Small server rooms lose work and hardware when the mains fails, even for a few milliseconds. They need a 10 kVA online UPS with its battery pack, for a 19-inch rack or for the floor as a tower, with a display that reads upright either way. One technician looks after it, with a helper for lifting.

Mains arrives on cables of up to 16 mm². Loads use three NEMA L6-30 plugs or the same kind of cable. Servers are warned over RS-232, USB or a network card. A battery pack in store must charge from an ordinary IEC C13 cord.

We expect to sell 2,000 a year. The maker is a sheet-metal and electronics shop. It has no deep-drawing press, and its budget for moulds allows no moving side cores.

| Need | Target or limit |
|---|---|
| Output | 10 kW at 200 to 240 V, single phase |
| Break when mains fails | none |
| Run time at full load | 3 min or more |
| Rack | EIA-310, 450 mm opening, 6U (266.7 mm) |
| Depth over fixed fittings, cables apart | 760 mm |
| Total mass | 115 kg |
| Heaviest single lift, two people | 35 kg |
| Cooling | front to rear, air rise up to 20 K, room up to 40 °C |
| One cooling fault | load stays on |
| Battery change | from the front, load running, screwdriver only |
| Accidental pull during the change | 500 N, nothing heavy comes out |
| Touch | a 12 mm finger reaches no moving part and nothing above 60 V |
| Works cost | $1,900 |

# The design

**What 10 kW in 6U asks for**

No break means that the load runs from an inverter even while the mains is good. Mains is rectified and boosted to two DC buses, the inverter makes the sine wave, and the battery feeds the same boost stage.

- Output current is 10,000 / 240 = 42 A, or 50 A at 200 V.
- I allow 940 W of losses. At a 20 K rise that needs 940 / (1.13 × 1,005 × 20) = 0.041 m³/s, or 41 l/s, of air at 40 °C.
- Three minutes on battery take 10.94 kW × 3/60 = 547 Wh. Lead-acid gives up only part of its charge this fast, so the string must hold several times that.
- A string down to 200 V draws 10,940 / 200 = 55 A through the chokes, 5 A too much for 50 A ones. I take 60 A at the same 350 µH, which needs (60 / 50)² = 1.44 times the core: 48 mm tall instead of 33. With winding and pad each choke is 60 high, and weighs up to 1.44 × 1.35 = 1.95 kg. Its turns are fewer and thicker, so it runs no hotter at the same current.

**Splitting 105 kg into lifts**

Twenty 12 V 9 Ah lead-acid blocks give 240 V and 2,160 Wh. They weigh 20 × 2.6 = 52 kg. Two packs of ten come to about 31 kg each with their steel. The rest, 105 − 62 = 43 kg, is divided between a 3U power module and a 3U battery module.

| Choice | Taken | Alternative | Why it loses |
|---|---|---|---|
| Case | two 3U modules | one 6U case | about 40 kg without batteries, even with a lid saved; over 35 |
| Cells | lead-acid | lithium | lighter, but the pack and its electronics would take too much of $1,900 |
| Block | 9 Ah, 65 wide | 12 Ah, about 98 wide | six across need 588 mm; the case has 428 inside |
| Packs | two of ten | one of twenty | 52 kg before any steel |
| Tenth block | turned across the rear | a fourth full row | adds 86 mm: 684 + 86 = 770, over 760 |
| Runners | folded steel bays | ball slides, 12.7 wide | four need 51 mm; two 201.4 trays leave 25 |
| Cooling | one shared air room | a duct per fan | a dead fan starves its stage |

**Drawing out 31 kg without dropping it**

Each tray is 201.4 wide in a 203 bay. The bay's top guides hold it down, 1.2 mm above its sides. Drawn out 300 mm, its centre of mass lies about 34 mm in front of the bay, so without the guides it would tip.

At that point two prongs of a leaf spring on the pack's cover meet a cross bar. Their tips stand 10 mm above the leaf's root and 101 behind it, so on an upright face the pull would draw them down and off the bar. A lean of atan(10 / 101) = 5.7° would just balance that. The bar's rear face leans 8°, so the pull lifts them, until the leaf lies against the bar's underside. Stock tube has no such face, so the bar is folded from the 1.21 sheet and left open to the front. Between the bay's guides 500 N bends it with about 15 N·m, or 15,000 / 100 = 150 MPa, still without the help of the bay frame's flange, which is welded on top of it. The DX51D drawn has no guaranteed yield, so the bar must change to a grade that has, such as S250GD.

The pull's lever on the leaf is 4.0 mm on an upright face, and grows to about 5.0 with the lean and as the leaf gives. At 500 N the 32 × 0.76 leaf sees 500 × 5.0 / 3.08 = 810 MPa in bending, plus 21 MPa in tension. That calls for hard-rolled 301 strip, which yields at about 965. A finger presses the leaf flat and the pack comes free. Two people carry it by a fixed front handle and a folding rear one.

At the rear a keyed, finger-safe plug enters a floating socket. Each pack is only 120 V by itself and has its own 70 A fuse. A bulkhead shuts the bays off from the charger and terminals.

**Air for both stages with one fan dead**

Two 120 mm fans blow into a room 31 mm deep. Its rear wall, the baffle, has two 92 × 104 windows that lead into the heat-sink fins. Either fan can therefore feed both stages. A third fan draws the air past the chokes and out. I expect about 52 l/s, which gives a 16 K rise.

The hottest sink carries 168 W on battery. Its 0.20 m² of fins at about 25 W/m²K run 34 K above the air. The worst device adds 15 K in its pad and 12 K inside. Junction: 40 + 16 + 34 + 15 + 12 = 117 °C, against 150.

**A face for rack and tower**

The display pod is 80 mm square, and the panel has snap slots on all four sides of it, so it turns by a quarter. The grilles have second slats behind the gaps, set back 5.5 mm, which hide the panel. The mould's halves meet through the gaps, so neither slats nor snap barbs need side cores.

A tower stands on its left side, on two feet of 3 mm steel with 5 mm rubber under them. Angles welded to the feet clasp both modules, and holes clear the screw heads, which stand 2.4 proud of the sides. The front foot is screwed to the eight M5 nuts that take the ears in a rack. A strap joins the modules at the top by the opposite nuts.

With both packs drawn out to the stop, their weight hangs over the front edge of the grilles. Only the other 43 kg hold the tower back, with 43 × 9.81 × 0.345 = 146 N·m about that edge. A pull of 500 N on the upper pack, 0.327 m up, makes 164 N·m and would tip it. The front foot therefore reaches 70 mm in front of the grilles, which gives 146 + 105 × 9.81 × 0.07 = 218 N·m and makes the tower 684 + 70 = 754 deep. The feet are 350 wide, 42 more than the case on each side. The centre of mass lies about 90 mm from the battery module's outer face, so tipping the tower to that side takes 105 × 9.81 × 0.132 / 0.441 = 308 N at the top.

**Materials and processes at 2,000 a year**

| Pieces | Material | Process | What it asks of the shape |
|---|---|---|---|
| Bases, lids, panels, bays, trays, cross bar | galvanised steel, 1.21 | punch, bend, weld where needed, powder coat | one gauge, one bend radius, 3.5 corner reliefs |
| Fuse cover, plug clip, flat handle plates | galvanised steel, 1.21, 1.9 and 2.66 | laser, bend, coat | tabs long enough to bend |
| Latch | 301 spring steel, 0.76 | laser, bend, left bare | inside bends of 4 thicknesses |
| Handles | mild steel S235 | bend and tap rod | stock section |
| Tower feet, strap | mild steel S235, 3 | laser, bend, weld, powder coat | flat, but for two angles on each foot |
| Grilles, pod, keys, card bay | PC-ABS V0 | two-plate moulds | draft; 3° where grille and pod mould halves shut |
| Heat sinks | aluminium 6063-T6 | extrude, saw, drill, tap | tapered fins, thick base |
| Film, liners, lens; pads | PC; silicone | die-cut | flat, rounded corners |
| Boards | FR4 | etch and solder | both power boards share one outline and hole pattern |

The cost aim also decides what is shared: one lid for both modules, one left grille, one power-board blank and one heat sink for both hands.

**Bought parts**

Batteries, fans, chokes, semiconductors, breakers, outlets, terminal block, plugs and sockets are catalogue parts. The panels are cut to suit them. Most M3 screws go into collars drawn from the sheet; larger threads in sheet are clinch nuts, studs and standoffs. Serrated screw heads cut through the paint and earth the lids, rear panels and covers.

**Order of assembly**

1. Press in the nuts, weld both chassis, press in studs and standoffs, and coat with the threads masked.
2. Fit sockets, rail, breaker, fuse and charger in the battery module, then its rear panel and lid.
3. Fill and close the packs, slide them in, and screw on the retaining plate.
4. Build the two power stages on the bench. Fit them over film, and screw their sinks to the baffle.
5. Fit the fan wall, chokes, and the rear and outlet panels, each built aside. Wire up and close the lid.
6. Snap in the pod and grilles, stack the modules, plug in the link cable and clip it.

**Check against the brief**

| Target | Verdict |
|---|---|
| 10 kW, 200 to 240 V | to be tested; at 200 V the output is 50 A, and a string down to 200 V draws 55 A; the chokes are rated for 60, but the current from 200 V mains crests at 54.7 × √2 = 77 A, and their inductance there is to be worked out |
| No break | to be tested |
| 3 min | to be tested; estimate 3.6 when new, but 3.6 × 0.8 = 2.9 at the usual end of life. The buyer must say whether aged blocks have to give 3; if so, stronger ones are needed |
| 450 opening | met: 437.8 over the lid screws |
| 6U | met as drawn: 266 on its pads, so a support shelf must lie outside the 6U; the tolerances of folds, pads and paint must add up to less than 0.7 |
| 760 deep | met: 684, or 754 with the tower's front foot; the link cable loops to about 845 |
| 115 kg | to be tested by weighing; estimate 105, or 109 with the tower feet |
| 35 kg lift | to be tested by weighing; estimates: packs 31, power module 27, empty battery case 16 |
| 20 K rise, 40 °C room | to be tested; estimate 16 K |
| One cooling fault | to be tested; air can leak back through a stopped front fan. Flow and junctions with each fan stopped are to be worked out; if too hot, the front fans need flaps, which aren't in the model yet |
| Battery change | access met: two grille screws, four captive plate screws; parting the plug with the charger live is to be tested, once its maker has given a breaking rating for direct current |
| 500 N pull | to be tested; depends on the strip's temper and the bar's change of grade. The bar's sloped face lifts the prongs, so they need no friction to hold |
| 12 mm finger | met: air slots and guard gaps are 5.5 or less, the fan's fixed hub covers the guard's middle, power sockets are finger-safe |
| Cables and plugs | met: 16 mm² terminals, three L6-30R |
| RS-232, USB, network card | DE-9 and USB-B sockets and card fitted; warnings to be tested |
| Charging in store | C14 inlet and charger fitted; time to be tested |
| Rack or tower | met: the display turns, and the tower's feet hold 218 N·m against the 164 of a 500 N pull with both packs out; tipping is still to be tested |
| No deep drawing or side cores | met: sheet is cut and bent, its drawn collars only 1.2 high; the moulds just open and shut |
| $1,900 | not costed, so a priced parts list is due before release; served by lead-acid blocks, one gauge for all punched sheet, and shared pieces |

The second slats cost air flow, because little of the grille is open in a straight line. The fans must make up for that, so the pressure lost at 52 l/s is to be worked out against their curve.

The model below shows the rack version. The tower feet and their strap, like the rack ears, come in the box and aren't drawn.

design.py (build123d, millimetres) builds the pieces and their assembly, and ends with product, the parts list, where each made piece names the folder of its shop programs. Its other words: bodies: what moves as one, the first standing still; joins: how the copies of a body hold; joints: a tree, each at 0 in the pose drawn; flexible: thin and springy; stops: copies that meet at the end of a range; cables: drawn only; order: each copy with the way it comes from, and how far; show: about six seconds of the product at work; limbs: a latch, tab or flap that bends as part of its piece; yearly: how many are made in a year; spec: the ratings, loads, sizes and flows of such a product; turn: leaves its place by turning; tools: tool points with their payload. Part 1 of 3:

FILE: design.py
"""10 kVA online rack/tower UPS: a 3U power module on a 3U battery module."""
from math import radians, tan

from build123d import *

# Both modules: z from the underside of the case, y from the front of the grilles
W, H, D, PAD, BEZEL = 433, 130, 660, 3, 30
T, R, FLANGE, NOTCH = 1.21, 1.2, 16, 3.5  # 18 gauge steel, bend radius, flange, corner relief
OUT, IN, TOP, MID = W / 2 - T, W / 2 - 2 * T, H - T, H / 2
CLEAR, COLLAR = {3: 3.4, 4: 4.5}, 1.2  # clearance holes by thread, and the height of a tapped M3 collar
COUNTERSINK, SNAP_GRIP = 5.2, 1.5  # for an undercut M3 head; the thickest coated panel that a snap-in part takes
CLINCH = {3: (4.2, 6.3, 1.5), 4: (5.4, 7.9, 2), 5: (6.4, 8.7, 2)}  # self-clinching nuts: hole, body and height
LID_SKIRT, LID_SCREW_Z, LID_SCREW_Y, LID_TAB_X, LID_TAB = 14, 122, (60, 345, 630), 4, 11
SIDE_SCREW_Z, PANEL_SCREW_Y = (25, 100), D - 9
EAR_Y, EAR_Z = (53, 67), (40, 90)  # M5 nuts for the kit's EIA-310 ears, 482.6 over all
PAD_D, PAD_X, PAD_Y = 25, 185, (110, 610)

# Grilles: heights from the middle of the module
SEAM, WALL, SEAM_WALL, DRAFT = 10.5, 2.4, 1.4, 1
SHUT_OFF = 3  # the lean of edges along which the halves of a mould shut on each other
SLAT, SLAT_PITCH, GAPS, CELL, RIB = 2.9, 7.75, 15, 27, 1.2
CREST, CUSP, FIELD_DEPTH = 0.5, 2.7, 4.5  # the slats bow forward from rib to rib
LOUVRE, HANGER = 5.5, 3.6  # a second slat lies this far behind each gap, on hangers under the ribs
FIELD_X, FIELD = 205.5, (GAPS * SLAT_PITCH + SLAT) / 2
GAP_ROWS = [(i - GAPS // 2) * SLAT_PITCH for i in range(GAPS)]
BLANK, BLANK_RECESS, LABEL, LABEL_AT = 20.6, (18.5, 26), (52, 5.6), (181, -57.3)
POD_X, POST, WINDOW, WINDOW_MOUTH, WINDOW_FRAME = 81.5, 3, 75, (81, 89), 48
WELL_X, WELL_Z, WELL_D, WELL_FLOOR = FIELD_X - CELL, 6 * SLAT_PITCH, 9.4, 8
WELLS = [(WELL_X, -WELL_Z), (WELL_X, WELL_Z)]
SNAP_W, SNAP_T, BARB, ARM_LEAN, SNAP_Z = 11, 2, 0.7, 0.4, 5.5 * SLAT_PITCH - SLAT / 2
LEFT_SNAPS, RIGHT_SNAPS = (-FIELD_X + 1.5 * CELL, SEAM - 1.5 * CELL), (SEAM + CELL / 2,)
GRILLE_ARM_T, GRILLE_BARB, SNAP_SLOT = 2.6, 1.2, (SNAP_W + 3, 5.5)
PEG, PEG_T, PEG_L, PEG_Z = 8.5, 2, 7.5, -6.5 * SLAT_PITCH  # two pegs carry each grille
LEFT_PEGS, RIGHT_PEGS = (-FIELD_X + CELL, -FIELD_X + 7 * CELL), (POD_X - CELL / 2, FIELD_X - 2 * CELL)
VENT, VENT_PITCH, VENT_ROWS = (25, 5), 6.6, 18

# Display pod: about its middle, z from the front panel
POD, POD_WALL, POD_FACE, POD_BOARD_Z = 80, 2, 25.3, 16.5
LAMPS, LCD_Y, LCD_WINDOW = [(12 * i, 31) for i in range(-2, 3)], 9.3, (63, 19)
KEY, POWER_KEY, KEY_Y, POWER_KEY_X, KEY_X, KEY_TRAVEL = 9, 12, -14.5, -26, (-6, 6, 18, 30), 0.3
KEYS = [(x, KEY_Y) for x in (POWER_KEY_X, *KEY_X)]
LENS, LENS_EDGE, LENS_RADII, BADGE, BADGE_EDGE = 68, -2.3, (3, 0.5), 56, -25
POD_BOSSES, DISPLAY_SIZE, DISPLAY_PLUG = [(x, y) for x in (-32, 32) for y in (-32, 32)], 73, (0, -29)
SWITCH_H, STEM, STEM_H = 3.5, 2.4, 7.3  # 6 x 6 tactile switch with square stem
KEY_Z, POD_ARM = POD_FACE - POD_WALL - 1.5, 16  # a key's flange clears the face by 0.5; root of the snap arms
POD_NOTCH = (POD + 2, SNAP_W + 7)  # frees the snap arm in each side wall

# Rear of the power module: (x, z)
FAN, FAN_DEPTH, FAN_HOLES, REAR_FAN_X = 120, 38, 105, -62.5  # standard 120 fan seat
GUARD_RINGS, FAN_MOUTH = range(45, 116, 14), (116, 45)
OUTLET_EDGE, OUTLET_LAP, LAP_SCREW_Z = 20, 10, (26, 105)
OUTLET_D, OUTLET_SCREWS, OUTLETS = 39.6, 60, [(169, 92, 0), (121, 92, 0), (66, 26, -90)]  # NEMA L6-30R
ROCKER, POLE, BREAKER_SCREWS, INPUT_BREAKER, BRANCH_BREAKERS = (31, 17), 19, 42, (199.5, 89), [(61, 115), (61, 76)]
ROCKER_PIVOT = Pos(0, 0, -3)
BLOCK, WAYS, WAY, BLOCK_H, BLOCK_SCREWS, BLOCK_COVER = (160, 28), 6, 14.3, 31, (30, -20), 48
SERIAL, JACK_SCREWS, JACK_THREAD, USB, SERIAL_SPACER = (10.5, 98), 25, 2.85, (10.5, 65), (10.5, 77.5)  # DE-9 with 4-40 UNC posts, and USB-B
USB_LEGS, USB_LEG_HOLE = 12.04, 2.3  # the shell legs of an upright USB-B socket
JACKS, PORT_SPACERS = [(-137, 106), (-137, 85)], [(-161, 117.5), (-141, 121.5), (-165, 35.5), (-203, 51)]
RELAY_PORT, EPO_PORT, BACKFEED_PORT = (-160, 97, 5, 5.08), (-165, 17, 4, 5.08), (-203, 23.5, 4, 7.62)  # with ways and pitch
CARD, CARD_PLATE, CARD_BODY, CARD_SCREWS = (-193.5, 89), (26, 54), (18, 46, 80), [(-14, 18), (14, -18)]
LINK_SOCKET, LINK_BODY, LINK_POLES, LINK_PLUG, CLIP_SCREW = (-143, 32), (23, 34, 30), (16, 24), (22, 36, 20), (-147, 61)
CARD_BAY_WALL, CARD_BAY_DEPTH, CARD_BAY_STUDS = 1.4, CARD_BODY[2] + 2 - T, [(0, -31), (0, 31)]
CARD_EDGE, CARD_SOCKET, LINK_KEY, LINK_KEY_AT = (1.6, 21, 7), (10, 30, 10), (3, 4), (LINK_POLES[0] / 2, 7)
SPACER, CLIP_Z, CLIP_T = 10, LINK_SOCKET[1] + 21.5, 1.9

# Inside the power module
FAN_WALL_Y, LANE_X, CABLE_HOLE, STANDOFF, FILM, FR4, POWER_FR4 = 100, 103, 14, 12, 0.5, 1.6, 2
POWER_BOARD, POWER_BOARD_Y = (200, 300), 285
POWER_HOLES = [(x, y) for x in (-92, 92) for y in (-142, 2, 128)] + [(0, 66)]
SINK_L, SINK_W, SINK_BASE, FINS, FIN_PITCH, FIN_ROOT, FIN_TIP = 160, 54, 9, 14, 8.1, 2.6, 1.4
SINK_X, SINK_Y, SINK_SCREWS, SINK_THREAD, TAP_ROOM = 56, -73, (-48, 48), 10, 2
SINK_REBATE, SINK_FOOT, SINK_END_Z = (4, 6), 10, (30, 95)  # the rebate keeps the foot 5 from the live solder pads
SINK_FOOT_X, BAFFLE_Y, BAFFLE_WINDOW = -SINK_REBATE[0] - SINK_FOOT / 2, POWER_BOARD_Y + SINK_Y - SINK_L / 2, (92, 104)
RIB_Y, RIB_H = 439, 26  # the floor's cross member
SINK_PAD, PAD_HOLE, FILM_HOLE, FILM_R = 0.25, 3.2, 8, 3
DEVICE_Y, DEVICE_Z, DEVICE_T, LEAD_OFFSET, LEAD_PITCH = range(-64, 65, 32), FIN_ROOT / 2 + 2.5 * FIN_PITCH, 5, 2.4, 5.45  # TO-247
LEAD_X, LEAD_HOLE = SINK_X + SINK_PAD + LEAD_OFFSET, 1.7
CHOKE_D, CHOKE_H, CHOKES = 90, 60, [(-160, 488), (-62, 488), (36, 488)]
FILTER_BOARD, FILTER_AT, CONTROL_BOARD, CONTROL_AT = (116, 170), (148, 527), (290, 78), (-60, 576)
POWER_EARTHS, HOLE_INSET = [(96 + 24 * i, 623) for i in range(5)], 6
SHED_RELAY, SHED_RELAY_AT, SHED_RELAY_EARS = (52, 35, 31), (550, 95), [(-30, 0), (30, 0)]  # on the right wall, at (y, z)
PFC_PINS = {"L": (0, 22), "N": (0, 112), "N2": (0, 136), "BAT+": (-30, 22), "BAT-": (30, 22), "BUS+": (-62, 139), "BUS-": (62, 139),
            "CH+": (-84, 84), "CH-": (84, 84), "SW+": (-76, -57), "SW-": (76, -57), "signal": (0, 84)}
INVERTER_PINS = {"BUS+": (-24, 21), "BUS-": (24, 21), "SW": (-76, -57), "CH": (-76, 66), "N": (-76, 118), "N2": (-56, 136),
                 "L": (76, 40), "OUT": (70, 136), "signal": (0, 84)}
FILTER_PINS = {"L in": (32, 75), "N in": (-32, 75), "L": (26, -75), "N": (-26, -75), "PE": (0, -75), "rectifier": (47, 4), "signal": (0, 78)}
CONTROL_PINS = {"mains": (-138, 10), "battery": (-69, 32), "bus": (-64, -33), "earth": (123, -32), "pfc": (62, -31), "inverter": (96, -31), "filter": (137, -19),
                "display": (137, -3), "serial": (137, 15), "shed": (43, 33), "ports": (60, 33), "card": (78, 33), "fan 1": (94, 33), "fan 2": (109, 33), "fan 3": (124, 33)}
SENSOR_PLUG, WIRE_Y = (21, 84), (607, 592)  # the wires from the rear panel run forward to WIRE_Y, on the left and on the right
SERIAL_PLUG, PORT_PLUG, TABS = (22, 72), (-168, 66), [(0, -3.8), (0, 3.8)]

# Rear of the battery module: (x, z)
RECESS, RECESS_SIZE, RECESS_SCREWS, DC_BREAKER = (-166.5, 66), (77, 98, 24), (30, 56.5), (36, 45)
PIVOT = (0, -7, 63)  # of the breaker's toggle, from the rail
FUSE_COVER, FUSE_COVER_SIZE, FUSE_SCREWS, FUSE_WINDOW = (-4.5, 66), (44.5, 60, 9), 37, (38, 56)
RESET, INLET, CHAIN_OUTLET, GLAND, EXPANSION, SPARE_SCREW = (-53, 106.5), (-53, 83), (-53, 41.5), (-98, 102), (-100, 32), (-106, 8)
INLET_BODY, CHAIN_BODY, GLAND_THREAD, RESET_THREAD = (27.2, 19.6, 24), (29, 22, 24), 25, 11  # IEC 60320 C14 inlet, sheet F outlet
LINK_D, FERRITE, FERRITE_AT, FERRITE_AXIS = 18, (37, 54), (-100, D + 153, 118), (-0.4, 0.53, 0.73)

# Inside the battery module
BATTERY, TAB_AT, BATTERY_GAP = (65, 151, 94), (23, 63), 0.75  # 12 V 9 Ah block with 6.35 tabs
BAR, BAR_LEAN, BAR_Y = (410, 19.05, 9.525), 8, 44  # length and section of the bar that the bays hang from, and the lean of its rear face
BAY, BAY_H, BAY_LIP, BAY_GUIDE, PORTAL_H = 203, TOP - 2 * T - BAR[2], 9, 10, 118
TRAY_W, TRAY_L, TRAY_H, TRAY_Y, TRAY_SIDE = BAY - 1.6, 528, 110, 42, BAY_H - 2 * T - 1.2  # its sides run under the bay's guides
LEAD_IN, PULL = (3.2, 12), 300  # at the tray's rear corners; the way out to the stop
COVER_SKIRT, COVER_SCREW_X, COVER_SCREW_Y, COVER_SCREW_Z = 12, 40, (190, 350), TRAY_H - 7.5
LINER, LINER_Y, BATTERY_PAD = (190, 100), (135, 472), (30, 40)
LATCH_W, LATCH_T, LATCH_L, LATCH_RISE, LATCH_X, LATCH_SCREWS = 32, 0.76, 107, 3.5, 33, [(0, -8), (0, -20)]
PRONG_W, PRONG_L, PRONG_RISE, LATCH_HEAD, TAIL_L, TAIL_FALL = 24, 7, 35, 26, 14, 24
LATCH_Y = BAR_Y + BAR[1] / 2 - TRAY_Y + PULL - LATCH_L + PRONG_L
HANDLE, HANDLE_D, HANDLE_REACH, HANDLE_R, HANDLE_Z, HANDLE_THREAD = 128, 7.938, 25, 12, 59, 9
HANDLE_PLATE, BUMPER, BUMPER_X, BUMPER_Z = (TRAY_W - 2 * NOTCH, 56, 2.66), (12, 8), 192, (42, 77)
BAIL, BAIL_D, BAIL_PIVOT, UNIT_FLANGE = (100, 42), 5, Pos(0, -18, 4.3), 1.5  # the folding handle at the tray's rear
TRAY_FUSE, TRAY_EARTH, BATTERY_EARTHS = (20, 20, 58), (72, 472), [(-130 + 25 * i, 602) for i in range(4)]
PLUG_AT, PLUG_BODY, PLUG_NOSE, SOCKET_BODY = (76, 27.5), (16, 30, 12), 23, (21, 35, 26)
PLUG_EARS, SOCKET_EARS = [(-14, 0), (14, 0)], [(-17, 0), (17, 0)]
BULKHEAD_Y, PLATE_SCREW_X, PLATE_SCREW_Z = TRAY_Y + TRAY_L + 8, 208, (30, 85)
FERRULE = (5.6, 8, 6)  # of a captive screw: shank, body and height
RAIL_X, RAIL_H, RAIL_SCREW_X, FUSE_HOLDER = (-200, 20), 7.5, (-135, -45), (26.5, 90)  # EN 60715 rail 35 x 7.5
CHARGER_BOARD, CHARGER_HOLES, CHARGER_AT, CHARGER_PINS = (150, 68), (69, 20), (89, 620), {"mains": (-68, 0), "string": (68, 0)}


# ---------------------------------------------------------------- places: +z points out of the face
def facing(way, x, y, z):
    return Location(Plane((x, y, z), x_dir=(-way[1], way[0], 0), z_dir=way))


def rear(x, z, y=D):
    return facing((0, 1, 0), x, y, z)


def front(x, z, y=BEZEL):
    return facing((0, -1, 0), x, y, z)


def sides(ys, zs, x=OUT, hands=(-1, 1)):
    return [facing((s, 0, 0), s * x, y, z) for s in hands for y in ys for z in zs]


def on(places, points, z=0):
    return [place * Pos(x, y, z) for place in places for x, y in points]


def within(places, inner):
    return [place * at for place in places for at in inner]


def square(x, y):
    return [(i * x, j * y) for i in (-1, 1) for j in (-1, 1)]


def corners(size, columns=(-1, 1)):
    return [(i * (size[0] / 2 - HOLE_INSET), j * (size[1] / 2 - HOLE_INSET)) for i in columns for j in (-1, 1)]


HERE, FLIP, LOWER, UPPER = Pos(), Rot(0, 180, 0), Pos(0, 0, PAD), Pos(0, 0, H + 2 * PAD)
BAY_X = BAY / 2 + T
lid_screws, lid_tab_screw = sides(LID_SCREW_Y, [LID_SCREW_Z], W / 2), [rear(LID_TAB_X, LID_SCREW_Z)]
ear_screws = sides(EAR_Y, EAR_Z, W / 2)
left_screws, right_screws = (sides([PANEL_SCREW_Y], SIDE_SCREW_Z, hands=[s]) for s in (-1, 1))
rear_floor_screw, outlet_floor_screw = ([Pos(x, PANEL_SCREW_Y, 0) * FLIP] for x in (10, 108))
fan_wall_screws = sides([FAN_WALL_Y - 9], SIDE_SCREW_Z)
grille_seats = [front(x, MID + z, BEZEL - T) for x, z in WELLS]
plate_screws = [front(s * PLATE_SCREW_X, z) for s in (-1, 1) for z in PLATE_SCREW_Z]
pod, cable_ways = front(POD_X, MID), [front(0, MID, y - T) for y in (FAN_WALL_Y, BAFFLE_Y)]

fan_holes = square(FAN_HOLES / 2, FAN_HOLES / 2)
front_fans, rear_fan = [rear(s * LANE_X, MID, FAN_WALL_Y - T) for s in (-1, 1)], rear(REAR_FAN_X, MID)
fan_seats = on(front_fans, [(0, 0)], T)
outlets = [rear(x, z, D + T) * Rot(0, 0, turn) for x, z, turn in OUTLETS]
input_breaker, branch_breakers = rear(*INPUT_BREAKER, D + T) * Rot(0, 0, 90), [rear(*at, D + T) for at in BRANCH_BREAKERS]
block, card, serial = rear(*BLOCK, D + T), rear(*CARD), rear(*SERIAL) * Rot(0, 0, 90)
outlet_ears, block_ears = [(0, s * OUTLET_SCREWS / 2) for s in (-1, 1)], [(s * BLOCK_SCREWS[0], BLOCK_SCREWS[1]) for s in (-1, 1)]
breaker_ears = {poles: [(s * BREAKER_SCREWS / 2, -POLE * i) for i in range(poles) for s in (-1, 1)] for poles in (1, 2)}
jack_ears = [(s * JACK_SCREWS / 2, 0) for s in (-1, 1)]
fitting_screws = on(outlets, outlet_ears) + on([input_breaker], breaker_ears[1]) + on(branch_breakers, breaker_ears[2]) + on([block], block_ears)
lap_screws = [rear(OUTLET_EDGE + OUTLET_LAP / 2, z, D + T) for z in LAP_SCREW_Z]
spacers = [rear(*at) for at in (SERIAL_SPACER, *PORT_SPACERS)]
card_screws, clip_screw = on([card], CARD_SCREWS, T), [rear(*CLIP_SCREW, D + T)]
rear_boards = rear(0, 0, D - T - SPACER - FR4)
card_bay, shed_relay = card * FLIP * Pos(0, 0, T), facing((-1, 0, 0), IN, *SHED_RELAY_AT)
card_bay_studs, relay_studs = on([card_bay], CARD_BAY_STUDS, -T), on([shed_relay], SHED_RELAY_EARS, -T)

pfc, inverter = (Pos(s * LANE_X, POWER_BOARD_Y, STANDOFF) for s in (-1, 1))
filter_board, control, charger = (Pos(*at, STANDOFF) for at in (FILTER_AT, CONTROL_AT, CHARGER_AT))
control_holes = corners(CONTROL_BOARD, (-1, 0, 1))
power_posts = on([pfc, inverter], POWER_HOLES, -STANDOFF)
small_posts = on([filter_board], corners(FILTER_BOARD), -STANDOFF) + on([control], control_holes, -STANDOFF)
charger_posts = on([charger], square(*CHARGER_HOLES), -STANDOFF)
sinks = [Pos(0, SINK_Y, POWER_FR4) * Rot(0, 0, turn) * Pos(SINK_X, 0, 0) for turn in (180, 0)]  # on a power board
sink_feet = on(sinks, [(SINK_FOOT_X, y) for y in SINK_SCREWS], -POWER_FR4)
sink_ends = [face(-SINK_BASE / 2, z, s * SINK_L / 2) for face, s in ((front, -1), (rear, 1)) for z in SINK_END_Z]  # on a sink
baffle_screws = on(within(within([pfc, inverter], sinks[:1]), sink_ends[2:]) + within(within([pfc, inverter], sinks[1:]), sink_ends[:2]), [(0, 0)], T)
seats = [facing((s, 0, 0), s * (SINK_X + SINK_PAD), SINK_Y + y, POWER_FR4 + DEVICE_Z) for s in (-1, 1) for y in DEVICE_Y]

recess, fuse_cover = rear(*RECESS, D - T) * FLIP, rear(*FUSE_COVER)
recess_screws, fuse_screws = on([rear(*RECESS)], square(*RECESS_SCREWS)), on([fuse_cover], [(0, -FUSE_SCREWS), (0, FUSE_SCREWS)], T)
cartridges = [Pos(s * BAY_X, TRAY_Y, 2 * T) for s in (-1, 1)]
cover_screws, bail_screws = ([face(s * COVER_SCREW_X, COVER_SCREW_Z, y) for s in (-1, 1)] for face, y in ((front, 0), (rear, TRAY_L)))
flush_screws, latch, bail_plate = sides(COVER_SCREW_Y, [COVER_SCREW_Z], TRAY_W / 2), Pos(LATCH_X, LATCH_Y, TRAY_H), rear(0, COVER_SCREW_Z, TRAY_L)
handle_screws = [rear(s * HANDLE / 2, HANDLE_Z, T) for s in (-1, 1)]
cartridge_plug = rear(*PLUG_AT, TRAY_L)
bay_sockets = [front(s * BAY_X + PLUG_AT[0], 2 * T + PLUG_AT[1], BULKHEAD_Y) for s in (-1, 1)]
rail_screws = [rear(x, RECESS[1], BULKHEAD_Y + 2 * T) for x in RAIL_SCREW_X]
dc_breaker, fuse_holder = (rear(x, RECESS[1], BULKHEAD_Y + T + RAIL_H) for x in (RECESS[0], 0))
batteries = [Pos(i * (BATTERY[0] + BATTERY_GAP), 5 + (j + 0.5) * (BATTERY[1] + BATTERY_GAP), T) * Rot(0, 0, 180 * j % 360)
             for j in range(3) for i in (-1, 0, 1)[::(-1) ** j]]
batteries += [Pos(-17, TRAY_L - 2 - BATTERY[0] / 2, T) * Rot(0, 0, -90)]
tray_fuse = batteries[-1] * Pos(0, (BATTERY[1] + TRAY_FUSE[1]) / 2, BATTERY[2] - TRAY_FUSE[2])

# ---------------------------------------------------------------- features, used inside a BuildPart
def slab(w, h, z0, z1, at=((0, 0),), r=0, taper=0, mode=Mode.ADD):
    """Rectangles, extruded from z0 to z1."""
    with BuildSketch() as sketch:
        RectangleRounded(w, h, r) if r else Rectangle(w, h)
    block = extrude(sketch.sketch, abs(z1 - z0), taper=taper, mode=Mode.PRIVATE)
    with Locations(*[Pos(x, y, z0) * (HERE if z1 > z0 else FLIP) for x, y in at]):
        add(block, mode=mode)


def rod(d, z0, z1, at=((0, 0),), d1=None, mode=Mode.ADD):
    """Cylinders, or cones that end at d1, from z0 up to z1."""
    with Locations(*[Pos(x, y, (z0 + z1) / 2) for x, y in at]):
        Cone(d / 2, d1 / 2, z1 - z0, mode=mode) if d1 else Cylinder(d / 2, z1 - z0, mode=mode)


def prism(plane, points, length, mode=Mode.ADD):
    """A polygon, extruded evenly to both sides of its plane."""
    with BuildSketch(plane) as sketch:
        Polygon(*points, align=None)
    extrude(sketch.sketch, length / 2, both=True, mode=mode)


def strip(axis, points, start, end, t=T, r=R):
    """Sheet bent along a middle line, from start to end on the axis."""
    plane, way = {"x": (Plane.YZ, (1, 0, 0)), "y": (Plane.XZ, (0, 1, 0)), "z": (Plane.XY, (0, 0, 1))}[axis]
    legs = [(Vector(b) - Vector(a)).normalized() for a, b in zip(points, points[1:])]
    turns = list(zip([Vector()] + legs, legs + [Vector()]))
    skins = {s: [Vector(p) + (a + b).cross(Vector(0, 0, s * t / 2)) / (1 + a.dot(b)) for p, (a, b) in zip(points, turns)] for s in (-1, 1)}
    with BuildSketch(Plane(Vector(way) * start, plane.x_dir, plane.z_dir)) as section:
        Polygon(*skins[1], *skins[-1][::-1], align=None)
        for s, skin in skins.items():
            for corner, (a, b) in zip(skin[1:-1], turns[1:-1]):
                fillet(section.vertices().sort_by_distance(corner)[0], r + t * (a.cross(b).Z * s > 0))
    extrude(section.sketch, end - start, dir=way)


def channel(a, b, tip, web):
    """The middle line of a U with outer faces at a, b and web, and legs that end at tip."""
    web += T / 2 if tip > web else -T / 2
    return [(a + T / 2, tip), (a + T / 2, web), (b - T / 2, web), (b - T / 2, tip)]

def panel(y, way, left=None, right=None, top=TOP, lip=True):
    """A wall across the case with its outer face at y, flanged to the floor and to each side that it reaches; its lip lies under the lid."""
    plan = channel(-IN, IN, y + way * FLANGE, y)
    plan = ([(left, plan[1][1])] if left else plan[:2]) + ([(right, plan[2][1])] if right else plan[2:])
    side = [(b, a) for a, b in channel(T, top, y + way * FLANGE, y)]
    strip("z", plan, T + NOTCH, top - NOTCH)
    strip("x", side if lip else side[:2] + [(side[1][0], top)], left or NOTCH - IN, right or IN - NOTCH)


def holes(places, d):
    with Locations(*places):
        Cylinder(d / 2, 6 * T, mode=Mode.SUBTRACT)


def windows(places, w, h):
    with Locations(*places):
        Box(w, h, 6 * T, mode=Mode.SUBTRACT)


def collars(screws):
    """Collars tapped M3, drawn from the second sheet under each screw head."""
    with Locations(*on(screws, [(0, 0)], -2 * T - COLLAR / 2)):
        Cylinder((3 + T) / 2, COLLAR)
    holes(on(screws, [(0, 0)], -T), 3)


def snap_body(w, h, depth, flange):
    """A body that is pushed through a panel up to its flange, and held by two barbs."""
    slab(*flange, 0, 1.5, r=1)
    slab(w, h, -depth, 0)
    for s in (-1, 1):
        prism(Plane.XZ, [(s * w / 2, -SNAP_GRIP), (s * (w / 2 + BARB), -SNAP_GRIP), (s * w / 2, -SNAP_GRIP - 4)], 8)


def screwed_body(w, h, depth, ears):
    """A body that is pushed through a panel up to its flange, which two screws hold."""
    slab(2 * ears[1][0] + 8, h + 3, 0, UNIT_FLANGE, r=2)
    slab(w, h, -depth, 0)
    rod(CLEAR[3], 0, UNIT_FLANGE, ears, mode=Mode.SUBTRACT)


# ---------------------------------------------------------------- cases
def make_base(side_screws, floor_screws, posts, studs):
    with BuildPart() as base:
        strip("y", channel(-OUT, OUT, TOP - R, 0), BEZEL, D)
        collars(lid_screws)
        holes(ear_screws, CLINCH[5][0])
        holes(left_screws + right_screws + side_screws + floor_screws, CLEAR[3])
        holes(posts, 7.1)
        holes([Pos(*at) for at in studs], 5)
    return base.part


def make_power_base():
    with BuildPart() as base:
        add(make_base(fan_wall_screws, rear_floor_screw + outlet_floor_screw, power_posts + small_posts, CHOKES + POWER_EARTHS))
        holes(relay_studs, 3)
    return base.part


def make_battery_base():
    return make_base([], rear_floor_screw, charger_posts, BATTERY_EARTHS)


def make_lid():
    with BuildPart() as lid:
        strip("y", channel(-W / 2, W / 2, H - LID_SKIRT, H), BEZEL, D)
        windows([Pos(LID_TAB_X, D - T, H)], LID_TAB + 4, 2 * NOTCH)
        strip("x", [(D - 10, H - T / 2), (D - 1.5 * T, H - T / 2), (D - 1.5 * T, H - LID_SKIRT)], LID_TAB_X - LID_TAB / 2, LID_TAB_X + LID_TAB / 2)
        holes(lid_screws, CLEAR[3])
        collars(lid_tab_screw)
    return lid.part


snap_slots = [(x, s * (SNAP_Z - ARM_LEAN + SNAP_SLOT[1] / 2)) for x in LEFT_SNAPS + RIGHT_SNAPS for s in (-1, 1)]
peg_holes = [(x, PEG_Z) for x in LEFT_PEGS + RIGHT_PEGS]


def grille_seat():
    """Slots for the grilles' snap arms, and holes for their pegs and for the nuts of their screws."""
    windows([front(x, MID + z) for x, z in snap_slots], *SNAP_SLOT)
    holes([front(x, MID + z) for x, z in peg_holes], PEG + 0.1)
    holes(grille_seats, CLINCH[4][0])


def make_front_panel():
    columns = [-FIELD_X + (i + 0.5) * CELL for i in range(9)] + [POD_X + i * CELL for i in (-1, 0, 1)] + [FIELD_X - (i + 0.5) * CELL for i in range(3)]
    solid = [(at, SNAP_SLOT) for at in snap_slots] + [(at, (PEG, PEG)) for at in peg_holes + WELLS] + [((POD_X, 0), (POD, POD))]
    vents = [(x, z) for x in columns for z in [(i - (VENT_ROWS - 1) / 2) * VENT_PITCH for i in range(VENT_ROWS)]
             if not any(abs(x - u) < (VENT[0] + w) / 2 + 1.5 and abs(z - v) < (VENT[1] + h) / 2 + 1.5 for (u, v), (w, h) in solid)]
    with BuildPart() as plate:
        panel(BEZEL, 1)
        windows([front(x, MID + z) for x, z in vents], *VENT)
        grille_seat()
        windows([pod * Rot(0, 0, turn) * Pos(POD / 2 - 1.9, 0) for turn in range(0, 360, 90)], 4, SNAP_W - 0.5)
        holes([pod], CABLE_HOLE + 0.2)
    return plate.part


def make_fan_wall():
    with BuildPart() as wall:
        panel(FAN_WALL_Y, -1)
        holes(fan_seats, FAN - 6)
        holes(on(fan_seats, fan_holes), 5.2)
        holes(cable_ways[:1], CABLE_HOLE + 0.2)
        collars(fan_wall_screws)
    return wall.part


def make_baffle():
    """Closes the room behind the fans but for the sinks' fins, so that either fan feeds both stages; it carries and earths the sinks."""
    with BuildPart() as wall:
        panel(BAFFLE_Y, -1)
        windows([rear(s * LANE_X, STANDOFF + POWER_FR4 + 2 + BAFFLE_WINDOW[1] / 2, BAFFLE_Y) for s in (-1, 1)], *BAFFLE_WINDOW)
        holes(cable_ways[1:], CABLE_HOLE + 0.2)
        holes(baffle_screws, CLEAR[4])
    return wall.part


def make_floor_rib():
    with BuildPart() as rib:
        panel(RIB_Y, -1, top=RIB_H, lip=False)
    return rib.part


def port_size(ways, pitch):
    return 10, ways * pitch + 1.5


def make_power_rear():
    with BuildPart() as plate:
        right, tab = OUTLET_EDGE + OUTLET_LAP, LID_TAB_X - LID_TAB / 2
        panel(D, -1, right=right)
        slab(right - tab + NOTCH, 2 * FLANGE, TOP - NOTCH, H, [((right + tab - NOTCH) / 2, D)], mode=Mode.SUBTRACT)  # the lip ends at the lid's tab
        slab(right - tab, T, TOP - NOTCH, TOP, [((right + tab) / 2, D - T / 2)])
        with BuildSketch(Plane(rear_fan)):
            RectangleRounded(FAN_MOUTH[0], FAN_MOUTH[0], FAN_MOUTH[1])
        extrude(amount=-T, mode=Mode.SUBTRACT)
        holes(on([rear_fan], fan_holes), 5.2)
        windows([serial], 19.4, 11.4)
        windows([rear(*USB)], 11.5, 12.5)
        windows([rear(*at) for at in JACKS], 15.5, 16.5)
        for x, z, ways, pitch in (RELAY_PORT, EPO_PORT, BACKFEED_PORT):
            windows([rear(x, z)], *[size + 0.6 for size in port_size(ways, pitch)])
        windows([card], CARD_BODY[0] + 0.6, CARD_BODY[1] + 0.6)
        windows([rear(*LINK_SOCKET)], LINK_BODY[0] + 0.3, LINK_BODY[1] + 0.3)
        holes(spacers + lid_tab_screw, CLEAR[3])
        holes(on([serial], jack_ears), 3.1)
        holes(card_bay_studs, 3)
        collars(left_screws + rear_floor_screw + lap_screws + card_screws + clip_screw)
    return plate.part


def make_outlet_panel():
    with BuildPart() as plate:
        panel(D + T, -1, left=OUTLET_EDGE + OUTLET_LAP + 1)
        slab(OUTLET_LAP + 1, T, T + NOTCH, TOP - NOTCH, [(OUTLET_EDGE + (OUTLET_LAP + 1) / 2, D + T / 2)])
        holes(outlets, OUTLET_D + 0.4)
        windows([input_breaker, *branch_breakers], ROCKER[0] + 1, ROCKER[1] + 0.6)
        windows([block], WAYS * WAY + 0.6, BLOCK_H + 0.6)
        holes(fitting_screws + lap_screws, CLEAR[3])
        collars(right_screws + outlet_floor_screw + on([block], [(-BLOCK_COVER, 0), (BLOCK_COVER, 0)], T))  # two for the installer's wiring box
    return plate.part


def make_plug_clip():
    """A rigid hook that keeps the link plug in its socket."""
    x, foot, shelf, face = CLIP_SCREW[0], D + CLIP_T / 2, CLIP_Z + CLIP_T / 2, D + 1.5 + LINK_PLUG[2] + CLIP_T / 2
    with BuildPart() as clip:
        strip("x", [(foot, CLIP_SCREW[1] + 6), (foot, shelf), (face, shelf), (face, shelf - 11)], x - 7, x + 7, CLIP_T, CLIP_T)
        holes(clip_screw, CLEAR[3])
    return clip.part


def make_battery_rear():
    with BuildPart() as plate:
        panel(D, -1, lip=False)
        windows([recess], *RECESS_SIZE[:2])
        windows([fuse_cover], *FUSE_WINDOW)
        for at, size in ((INLET, INLET_BODY), (CHAIN_OUTLET, CHAIN_BODY), (EXPANSION, LINK_BODY)):
            windows([rear(*at)], size[0] + 0.3, size[1] + 0.3)
        holes([rear(*RESET)], RESET_THREAD + 0.3)
        holes([rear(*GLAND)], GLAND_THREAD + 0.4)
        holes(recess_screws + lid_tab_screw, CLEAR[3])
        collars(left_screws + right_screws + rear_floor_screw + fuse_screws + [rear(*SPARE_SCREW, D + T)])
    return plate.part


def pocket(w, h, depth, reach):
    """A box, w by h inside, that stands on two tabs at z = 0."""
    hat = channel(-h / 2 - T, h / 2 + T, T / 2, depth + T)
    strip("x", [(-reach, T / 2), *hat, (reach, T / 2)], NOTCH - T - w / 2, w / 2 + T - NOTCH)
    strip("y", channel(-w / 2 - T, w / 2 + T, 0, depth + T), NOTCH - T - h / 2, h / 2 + T - NOTCH)


def make_breaker_recess():
    with BuildPart() as box:
        pocket(*RECESS_SIZE, RECESS_SCREWS[1] + 5.5)
        windows([Pos(0, 0, RECESS_SIZE[2])], DC_BREAKER[0] + 1, DC_BREAKER[1] + 1)
        collars(on([FLIP], square(*RECESS_SCREWS), T))
    return box.part


def make_fuse_cover():
    with BuildPart() as cover:
        pocket(*FUSE_COVER_SIZE, FUSE_SCREWS + 4.5)
        holes([Pos(0, s * FUSE_SCREWS) for s in (-1, 1)], CLEAR[3])
    return cover.part


def make_bay_frame():
    with BuildPart() as frame:
        panel(BEZEL + T, 1)
        slab(2 * (BAY + T), 3 * FLANGE, 0, PORTAL_H, [(0, BEZEL)], mode=Mode.SUBTRACT)
        slab(W, 3 * FLANGE, 0, T + NOTCH, [(0, BEZEL)], mode=Mode.SUBTRACT)
        holes(plate_screws, CLINCH[3][0])
    return frame.part


def make_cross_bar():  # its rear face leans, so that a pull lifts the latch's prongs
    length, w, h = BAR
    y, z = (w - T) / 2, (h - T) / 2
    with BuildPart() as bar:
        strip("x", [(-w / 2, -z), (y, -z), (y - 2 * z * tan(radians(BAR_LEAN)), z), (0, z)], -length / 2, length / 2)
    return bar.part


def make_bay():  # its floor, sides and top guides lead a cartridge to the rear lip, in the rack and in the tower
    end, walls = TRAY_Y + TRAY_L, channel(-BAY_X, BAY_X, BAY_H - T / 2, 0)
    with BuildPart() as bay:
        strip("y", [(BAY_GUIDE - BAY_X, BAY_H - T / 2), *walls, (BAY_X - BAY_GUIDE, BAY_H - T / 2)], BEZEL + 5, end - NOTCH)
        strip("x", [(end - 10, T / 2), (end + T / 2, T / 2), (end + T / 2, BAY_LIP)], NOTCH - BAY_X, BAY_X - NOTCH)
    return bay.part


def make_bulkhead():  # shuts the bays off from the charger and the terminals
    with BuildPart() as wall:
        panel(BULKHEAD_Y, 1)
        windows(bay_sockets, SOCKET_BODY[0] + 0.3, SOCKET_BODY[1] + 0.3)
        collars(on(bay_sockets, SOCKET_EARS, T))
        holes(rail_screws, CLINCH[4][0])
    return wall.part


def make_retaining_plate():  # a bumper beside each of its screws holds the cartridges home
    with BuildPart() as plate:
        slab(2 * IN - 2, T, NOTCH, TOP - 1, [(0, BEZEL + T / 2)])
        windows([front(s * BAY_X, 2 * T + HANDLE_Z) for s in (-1, 1)], HANDLE + 16, 14)
        windows([front(i * CELL, MID + z) for i in range(-6, 7) for z in GAP_ROWS[9:11]], *VENT)
        holes(plate_screws, FERRULE[0])
        grille_seat()
    return plate.part


def make_tray():  # its sides slope down and turn in at the rear, to find the bay
    x, knee = (TRAY_W - T) / 2, TRAY_L - 2 - LEAD_IN[1]
    with BuildPart() as tray:
        strip("y", channel(-TRAY_W / 2, TRAY_W / 2, TRAY_SIDE, 0), NOTCH, knee - NOTCH)
        prism(Plane.YZ, [(knee - NOTCH, TRAY_H), (knee - NOTCH, TRAY_SIDE), (knee - NOTCH - 2 * LEAD_IN[1], TRAY_SIDE)], TRAY_W, Mode.SUBTRACT)
        for s in (-1, 1):
            strip("z", [(s * x, knee - 2 * NOTCH), (s * x, knee), (s * (x - LEAD_IN[0]), knee + LEAD_IN[1])], T + NOTCH, TRAY_H)
        strip("x", channel(0, TRAY_L, TRAY_H, 0), NOTCH - TRAY_W / 2, TRAY_W / 2 - NOTCH)
        holes(cover_screws + bail_screws, CLEAR[3])
        with Locations(*flush_screws):
            CounterSinkHole(CLEAR[3] / 2, COUNTERSINK / 2, 2 * T, 90)
        holes(handle_screws, CLEAR[4])
        windows([cartridge_plug], PLUG_BODY[0] + 0.3, PLUG_BODY[1] + 0.3)
        collars(on([cartridge_plug], PLUG_EARS, T))
        holes([Pos(*TRAY_EARTH)], 5)
    return tray.part


def make_latch():
    """A leaf on the cover, whose two prongs meet the cross bar after the pull; pressed flat, it passes. Its tail rides under the bar on the way in."""
    def along(start, length, angle):
        return tuple(Vector(start) + Vector(length, 0).rotate(Axis.Z, angle))[:2]

    root, inner, sheet = (0, LATCH_T / 2), LATCH_W / 2 + 1.5, (LATCH_T, 4 * LATCH_T)
    fork, neck, nape, head = (along(root, LATCH_L + more, LATCH_RISE) for more in (0, 2, LATCH_HEAD - 2, LATCH_HEAD))
    with BuildPart() as leaf:
        strip("x", [(LATCH_SCREWS[1][1] - 6, root[1]), root, head, along(head, TAIL_L, LATCH_RISE - TAIL_FALL)], -LATCH_W / 2, LATCH_W / 2, *sheet)
        strip("x", [neck, nape], -inner, inner, *sheet)
        for x in (-inner - PRONG_W, inner):
            strip("x", [along(fork, -PRONG_L, LATCH_RISE - PRONG_RISE), fork, nape], x, x + PRONG_W, *sheet)
        holes(on([HERE], LATCH_SCREWS), CLEAR[3])
    return leaf.part


def make_handle_plate():
    with BuildPart() as plate:
        slab(*HANDLE_PLATE[:2], 0, HANDLE_PLATE[2])
        holes([Pos(s * HANDLE / 2, 0) for s in (-1, 1)], CLEAR[4])
    return plate.part


def make_tray_cover():
    x = TRAY_W / 2 - T
    with BuildPart() as cover:
        strip("y", channel(-x, x, TRAY_H - COVER_SKIRT, TRAY_H), T + NOTCH, TRAY_L - LEAD_IN[1] - NOTCH)
        strip("x", channel(T, TRAY_L - T, TRAY_H - COVER_SKIRT, TRAY_H), NOTCH - x, x - NOTCH)
        collars(cover_screws + bail_screws + flush_screws + on([latch], LATCH_SCREWS, T))
        windows(on([latch], [(0, LATCH_L + LATCH_HEAD + TAIL_L / 2)]), LATCH_W + 3, TAIL_L + 4)
    return cover.part

def make_liner():  # insulates the cover over the batteries' tabs
    with BuildPart() as liner:
        slab(*LINER, 0, FILM, r=FILM_R)
    return liner.part


def make_handle():
    with BuildPart() as handle:
        with BuildLine(Plane.XZ):
            FilletPolyline((-HANDLE / 2, 0), (-HANDLE / 2, HANDLE_REACH), (HANDLE / 2, HANDLE_REACH), (HANDLE / 2, 0), radius=HANDLE_R)
        with BuildSketch(), Locations((-HANDLE / 2, 0)):
            Circle(HANDLE_D / 2)
        sweep()
        tapped(HANDLE_THREAD, [(-HANDLE / 2, 0), (HANDLE / 2, 0)])
    return handle.part


# ---------------------------------------------------------------- mouldings
def hollow(w, h, depth, r, taper=DRAFT):
    """Takes out the inside of a shell that is open at z = 0, with its corners rounded."""
    with BuildPart(mode=Mode.PRIVATE) as inside:
        slab(w, h, 0, depth, taper=taper)
        fillet(inside.edges() - inside.edges().group_by(Axis.Z)[0], r)
    add(inside.part, mode=Mode.SUBTRACT)

def snap_arm(face, root, lean, t=SNAP_T, barb=BARB):
    """An arm that narrows from z = root through the panel; its barb stands on the +x face, which meets the panel at x = face."""
    crest, tip = -T - 0.8 * barb, -T - 5 * barb
    points = [(face - lean, root), (face, -T), (face + barb, crest), (face + barb, crest - 0.7), (face - t + 1.5, tip), (face - t + 0.6, tip), (face - lean - t, root)]
    with BuildPart() as arm:
        prism(Plane.XZ, points, SNAP_W)
        slab(W, SNAP_W, root, tip, taper=SHUT_OFF, mode=Mode.INTERSECT)
    return arm.part


def peg():
    """A pointed cross that passes the panel; its upright fin is a gusset on the grille's lower skirt."""
    root, gusset, point = BEZEL - FIELD_DEPTH, H / 2 + PEG_Z - WALL / 2, PEG / 2 + PEG_L / 2
    with BuildPart() as cross:
        slab(PEG, PEG_T, root, -PEG_L, taper=0.5)
        slab(PEG_T, PEG, root, -PEG_L, taper=0.5)
        for plane in (Plane.XZ, Plane.YZ):
            prism(plane, [(-1.5, -PEG_L), (1.5, -PEG_L), (point, 2), (point, root), (-point, root), (-point, 2)], 2 * PEG, Mode.INTERSECT)
        slab(PEG_T + 0.2, gusset, BEZEL - WALL, 0, [(0, -gusset / 2)], taper=0.5)
    return cross.part


def gap_rows(bottom, top):
    return [z for z in GAP_ROWS if bottom < z < top]


def air_ways(cells, mode=Mode.ADD):
    """The room behind each gap, down to the back of its second slat."""
    back = BEZEL - FIELD_DEPTH
    with BuildSketch(Plane.XY.offset(back)) as mouths:
        for x0, x1, z0, z1 in cells:
            with Locations(*[((x0 + x1) / 2, z) for z in gap_rows(z0, z1)]):
                Rectangle(x1 - x0 - RIB, SLAT_PITCH - SLAT - 0.2)
    return extrude(mouths.sketch, -LOUVRE, taper=SHUT_OFF, mode=mode)


def second_slats(x0, x1, z0, z1):
    back = BEZEL - FIELD_DEPTH - LOUVRE
    with BuildPart() as slats:
        with BuildSketch(Plane.XZ.offset(-z1)):
            with BuildLine():
                bow = ThreePointArc((x0, BEZEL - LOUVRE - CUSP), ((x0 + x1) / 2, BEZEL - LOUVRE - CREST), (x1, BEZEL - LOUVRE - CUSP))
                Polyline(bow @ 1, (x1, back), (x0, back), bow @ 0)
            make_face()
        extrude(amount=z1 - z0, dir=(0, -1, 0))
        slab(2 * CELL, SLAT, back, BEZEL, [((x0 + x1) / 2, z) for z in gap_rows(z0, z1)], taper=DRAFT, mode=Mode.INTERSECT)
    return slats.part


def hanger(left, right):
    """Hangs under a rib; its sides lean outward by these angles."""
    back = BEZEL - FIELD_DEPTH
    left, right, ends = (LOUVRE * tan(radians(angle)) for angle in (left, right, -DRAFT))
    with BuildPart() as post:
        with BuildSketch(Plane.XY.offset(back)):
            Rectangle(RIB, HANGER)
        with BuildSketch(Plane.XY.offset(back - LOUVRE)), Locations(((right - left) / 2, 0)):
            Rectangle(RIB + left + right, HANGER + 2 * ends)
        loft(ruled=True)
    return post.part


def louvre(cells, snaps):
    """The second slats, which hide what is behind the grille; their hangers follow the air ways beside them."""
    back = BEZEL - FIELD_DEPTH
    starts, stops = ({(cell[end], z) for cell in cells for z in gap_rows(*cell[2:])} - set(WELLS) for end in (0, 1))
    with BuildPart() as rows:
        add([second_slats(*cell) for cell in cells])
        # each barb is formed through a gap, whose second slat is open there
        slab(SNAP_W + 1, SLAT_PITCH, back - LOUVRE, back, [(x, s * (SNAP_Z - SLAT_PITCH / 2)) for x in snaps for s in (-1, 1)], taper=-DRAFT, mode=Mode.SUBTRACT)
        for places, leans in ((starts & stops, (SHUT_OFF, SHUT_OFF)), (starts - stops, (-DRAFT, SHUT_OFF)), (stops - starts, (SHUT_OFF, -DRAFT))):
            with Locations(*sorted(places)):
                add(hanger(*leans))
        rod(WELL_D + 1, 0, back, WELLS, mode=Mode.SUBTRACT)
    return rows.part


def make_grille(left, right, cells, snaps, pegs):
    """A shell with a field of bowed slats; a cell is (left, right, bottom, top)."""
    back, hand, lean = BEZEL - FIELD_DEPTH, 1 if right == SEAM else -1, CUSP * tan(radians(DRAFT))
    with BuildPart() as grille:
        slab(right - left, H, 0, BEZEL, [((left + right) / 2, 0)], taper=DRAFT)
        fillet(grille.edges().group_by(Axis.Z)[-1] + grille.edges().group_by(Axis.Z)[1], 0.5)
        slab(right - left - WALL - SEAM_WALL, H - 2 * WALL, 0, BEZEL - WALL, [((left + right + hand * (WALL - SEAM_WALL)) / 2, 0)], taper=DRAFT, mode=Mode.SUBTRACT)
        with BuildSketch(Plane.XY.offset(back)):
            for x0, x1, z0, z1 in cells:
                with Locations(((x0 + x1) / 2, (z0 + z1) / 2)):
                    Rectangle(x1 - x0 + POST, z1 - z0 + 2.4)
            with Locations(((left + right) / 2, 0)):
                Rectangle(right - left - SEAM_WALL, H, mode=Mode.INTERSECT)
        extrude(amount=FIELD_DEPTH - WALL)
        with Locations(*[(x, PEG_Z) for x in pegs]):
            add(peg())
        levels = grille.edges().group_by(Axis.Z)
        fillet(levels.group((BEZEL - WALL) / 2) + levels.group(BEZEL - WALL), WALL / 4)  # the skirts' inside corners, the gussets' roots and the groove round the field
        air_ways(cells, Mode.SUBTRACT)
        for x0, x1, z0, z1 in cells:
            with BuildSketch(Plane.XZ.offset(-z1)):
                with BuildLine():
                    ThreePointArc((x0, BEZEL - CUSP), ((x0 + x1) / 2, BEZEL - CREST), (x1, BEZEL - CUSP))
                    Polyline((x1, BEZEL - CUSP), (x1 + lean, BEZEL), (x0 - lean, BEZEL), (x0, BEZEL - CUSP))
                make_face()
            extrude(amount=z1 - z0, dir=(0, -1, 0), mode=Mode.SUBTRACT)
        gaps, ribs = {}, {}
        for z in GAP_ROWS:
            edges = [x for x0, x1, z0, z1 in cells if z0 < z < z1 for x in (x0, x1)]
            ends = sorted(x for x in edges if edges.count(x) == 1)
            for x0, x1 in zip(ends[::2], ends[1::2]):
                gaps.setdefault(x1 - x0, []).append(((x0 + x1) / 2, z))
        for *xs, z0, z1 in cells:
            ribs.setdefault(z1 - z0, set()).update((x, (z0 + z1) / 2) for x in xs)
        for length, at in gaps.items():
            slab(length + RIB / 4, SLAT_PITCH - SLAT, BEZEL, back, at, taper=DRAFT, mode=Mode.SUBTRACT)
        for length, at in ribs.items():
            slab(RIB, length, back, BEZEL - CUSP - 0.1, at, taper=DRAFT)
        with Locations(*[Pos(x, 0) * Rot(0, 0, turn) for x in snaps for turn in (90, -90)]):
            add(snap_arm(ARM_LEAN - SNAP_Z, back, ARM_LEAN - 0.12, GRILLE_ARM_T, GRILLE_BARB))
    return grille.part


def left_cells():
    ribs = [-FIELD_X + i * CELL for i in range(8)] + [SEAM - SEAM_WALL]
    return [(ribs[0], ribs[1], -FIELD, -BLANK), (ribs[0], ribs[1], BLANK, FIELD)] + [(a, b, -FIELD, FIELD) for a, b in zip(ribs[1:], ribs[2:])]


def right_cells(window=False):
    post, above_label = 1.5 * CELL + POST, GAP_ROWS[0] + (SLAT_PITCH - SLAT) / 2
    spans = [(-FIELD, -WINDOW_FRAME), (WINDOW_FRAME, FIELD)] if window else [(-FIELD, FIELD)]
    cells = [(SEAM + SEAM_WALL, POD_X - post, -FIELD, FIELD), (POD_X + post, FIELD_X - 2 * CELL, -FIELD, FIELD)]
    cells += [(POD_X + (i - 0.5) * CELL, POD_X + (i + 0.5) * CELL, *span) for i in (-1, 0, 1) for span in spans]
    return cells + [(x, x + CELL, above_label, FIELD) for x in (WELL_X - CELL, WELL_X)]


def make_left_grille():
    with BuildPart() as grille:
        add(make_grille(-W / 2, SEAM, left_cells(), LEFT_SNAPS, LEFT_PEGS))
        slab(*BLANK_RECESS, BEZEL - 0.4, BEZEL, [(BLANK_RECESS[0] / 2 - FIELD_X, 0)], mode=Mode.SUBTRACT)
        add(louvre(left_cells(), LEFT_SNAPS))
    return grille.part


def right_shell(window=False):
    waist = BEZEL - FIELD_DEPTH - LOUVRE
    with BuildPart() as grille:
        add(make_grille(SEAM, W / 2, right_cells(window), RIGHT_SNAPS, RIGHT_PEGS))
        slab(*LABEL, BEZEL - 0.3, BEZEL, [LABEL_AT], mode=Mode.SUBTRACT)
        rod(WELL_D + 2, 0, waist, WELLS, WELL_D + 2.8)
        rod(WELL_D + 2.8, waist, BEZEL - CUSP - 0.2, WELLS)
        rod(WELL_D - 0.9, WELL_FLOOR, BEZEL, WELLS, WELL_D, mode=Mode.SUBTRACT)
        rod(6.5, 0, WELL_FLOOR - 2, WELLS, 6.3, mode=Mode.SUBTRACT)  # room for the retaining washer
        rod(CLEAR[4], 0, WELL_FLOOR, WELLS, mode=Mode.SUBTRACT)
    return grille.part


def make_right_grille():
    with BuildPart() as grille:
        add(right_shell())
        add(louvre(right_cells(), RIGHT_SNAPS))
    return grille.part


def make_display_grille():
    back = BEZEL - FIELD_DEPTH
    with BuildPart() as grille:
        add(right_shell(window=True))
        slab(3 * CELL + POST, 2 * WINDOW_FRAME, back, BEZEL - WALL, [(POD_X, 0)])
        for z, size in ((back + 1.2, (WINDOW, WINDOW)), (BEZEL, WINDOW_MOUTH)):
            with BuildSketch(Plane.XY.offset(z)), Locations((POD_X, 0)):
                Rectangle(*size)
        loft(mode=Mode.SUBTRACT)
        slab(WINDOW, WINDOW, back, BEZEL, [(POD_X, 0)], mode=Mode.SUBTRACT)
        add(louvre(right_cells(window=True), RIGHT_SNAPS))
    return grille.part


def make_pod():
    """Square, so that it snaps in upright for the rack or turned for the tower."""
    inside, edge, slope = POD_FACE - POD_WALL, WINDOW / 2 - 0.3, tan(radians(DRAFT))
    with BuildPart() as shell:
        slab(POD, POD, 0, POD_FACE, r=3, taper=DRAFT)
        hollow(POD - 2 * POD_WALL, POD - 2 * POD_WALL, inside, POD_WALL / 2)
        slab(BADGE, edge + BADGE_EDGE + 3, POD_FACE, POD_FACE + 0.6, [(0, (BADGE_EDGE - edge - 3) / 2)], r=3)
        slab(POD, 6, POD_FACE, BEZEL, [(0, -edge - 3)], mode=Mode.SUBTRACT)
        slab(*LCD_WINDOW, inside, POD_FACE, [(0, LCD_Y)], mode=Mode.SUBTRACT)
        rod(5.3, inside, POD_FACE, LAMPS, mode=Mode.SUBTRACT)
        rod(POWER_KEY + 0.5, inside, POD_FACE, KEYS[:1], mode=Mode.SUBTRACT)
        slab(KEY + 0.5, KEY + 0.5, inside, POD_FACE, KEYS[1:], r=1.7, mode=Mode.SUBTRACT)
        rod(4.8, POD_BOARD_Z, inside, POD_BOSSES, 5.1)
        rod(1.75, POD_BOARD_Z, inside, POD_BOSSES, mode=Mode.SUBTRACT)
        slab(*POD_NOTCH, 0, POD_ARM, taper=SHUT_OFF, mode=Mode.SUBTRACT)
        with PolarLocations(0, 2):
            add(snap_arm(POD / 2 + T * slope, POD_ARM, (POD_ARM + T) * slope))
    return shell.part


def make_card_bay():
    """A shut sleeve that guides the network card to its socket; its mouth is at z = 0."""
    w, h = (size + 0.6 + 2 * CARD_BAY_DEPTH * tan(radians(0.5)) for size in CARD_BODY[:2])
    with BuildPart() as sleeve:
        slab(w + 2 * CARD_BAY_WALL, h + 2 * CARD_BAY_WALL, 0, CARD_BAY_DEPTH + CARD_BAY_WALL, taper=0.5)
        fillet(sleeve.edges() - sleeve.edges().group_by(Axis.Z)[0], 1.5 * CARD_BAY_WALL)
        slab(10, 2 * CARD_BAY_STUDS[1][1] + 9, 0, 2, r=3, taper=DRAFT)
        fillet(sleeve.edges().filter_by(Axis.X).filter_by_position(Axis.Z, 1, 3).sort_by(Axis.Y)[1:3], CARD_BAY_WALL / 2)
        hollow(w, h, CARD_BAY_DEPTH, CARD_BAY_WALL / 2, taper=0.5)
        slab(CARD_SOCKET[0] + 0.3, CARD_SOCKET[1] + 0.3, CARD_BAY_DEPTH, CARD_BAY_DEPTH + CARD_BAY_WALL, mode=Mode.SUBTRACT)
        rod(CLEAR[3], 0, 2, CARD_BAY_STUDS, mode=Mode.SUBTRACT)
    return sleeve.part


def make_lens():
    with BuildPart() as lens:
        slab(LENS, WINDOW / 2 - 0.3 - LENS_EDGE, 0, 0.75, [(0, (WINDOW / 2 - 0.3 + LENS_EDGE) / 2)])
        fillet(lens.edges().filter_by(Axis.Z).group_by(Axis.Y)[0], LENS_RADII[0])
        fillet(lens.edges().filter_by(Axis.Z).group_by(Axis.Y)[-1], LENS_RADII[1])
    return lens.part


def make_key(size=KEY, r=1.5):
    """Four crush ribs grip the switch's stem; the flange keeps it in the pod."""
    with BuildPart() as key:
        slab(size + 2, size + 2, 0, 1, r=r + 1) if r else rod(size + 2, 0, 1)
        slab(size, size, 1, 4.2, r=r, taper=DRAFT) if r else rod(size, 1, 4.2, d1=size - 0.1)
        fillet(key.edges().group_by(Axis.Z)[-1], 0.6)
        depth = POD_BOARD_Z + STEM_H - KEY_Z
        slab(STEM + 0.4, STEM + 0.4, 0, depth, mode=Mode.SUBTRACT)
        with PolarLocations(STEM / 2 + 0.1, 4):
            Box(0.4, 0.8, depth, align=(Align.CENTER, Align.CENTER, Align.MIN))
    return key.part


def make_power_key():
    return make_key(POWER_KEY, 0)
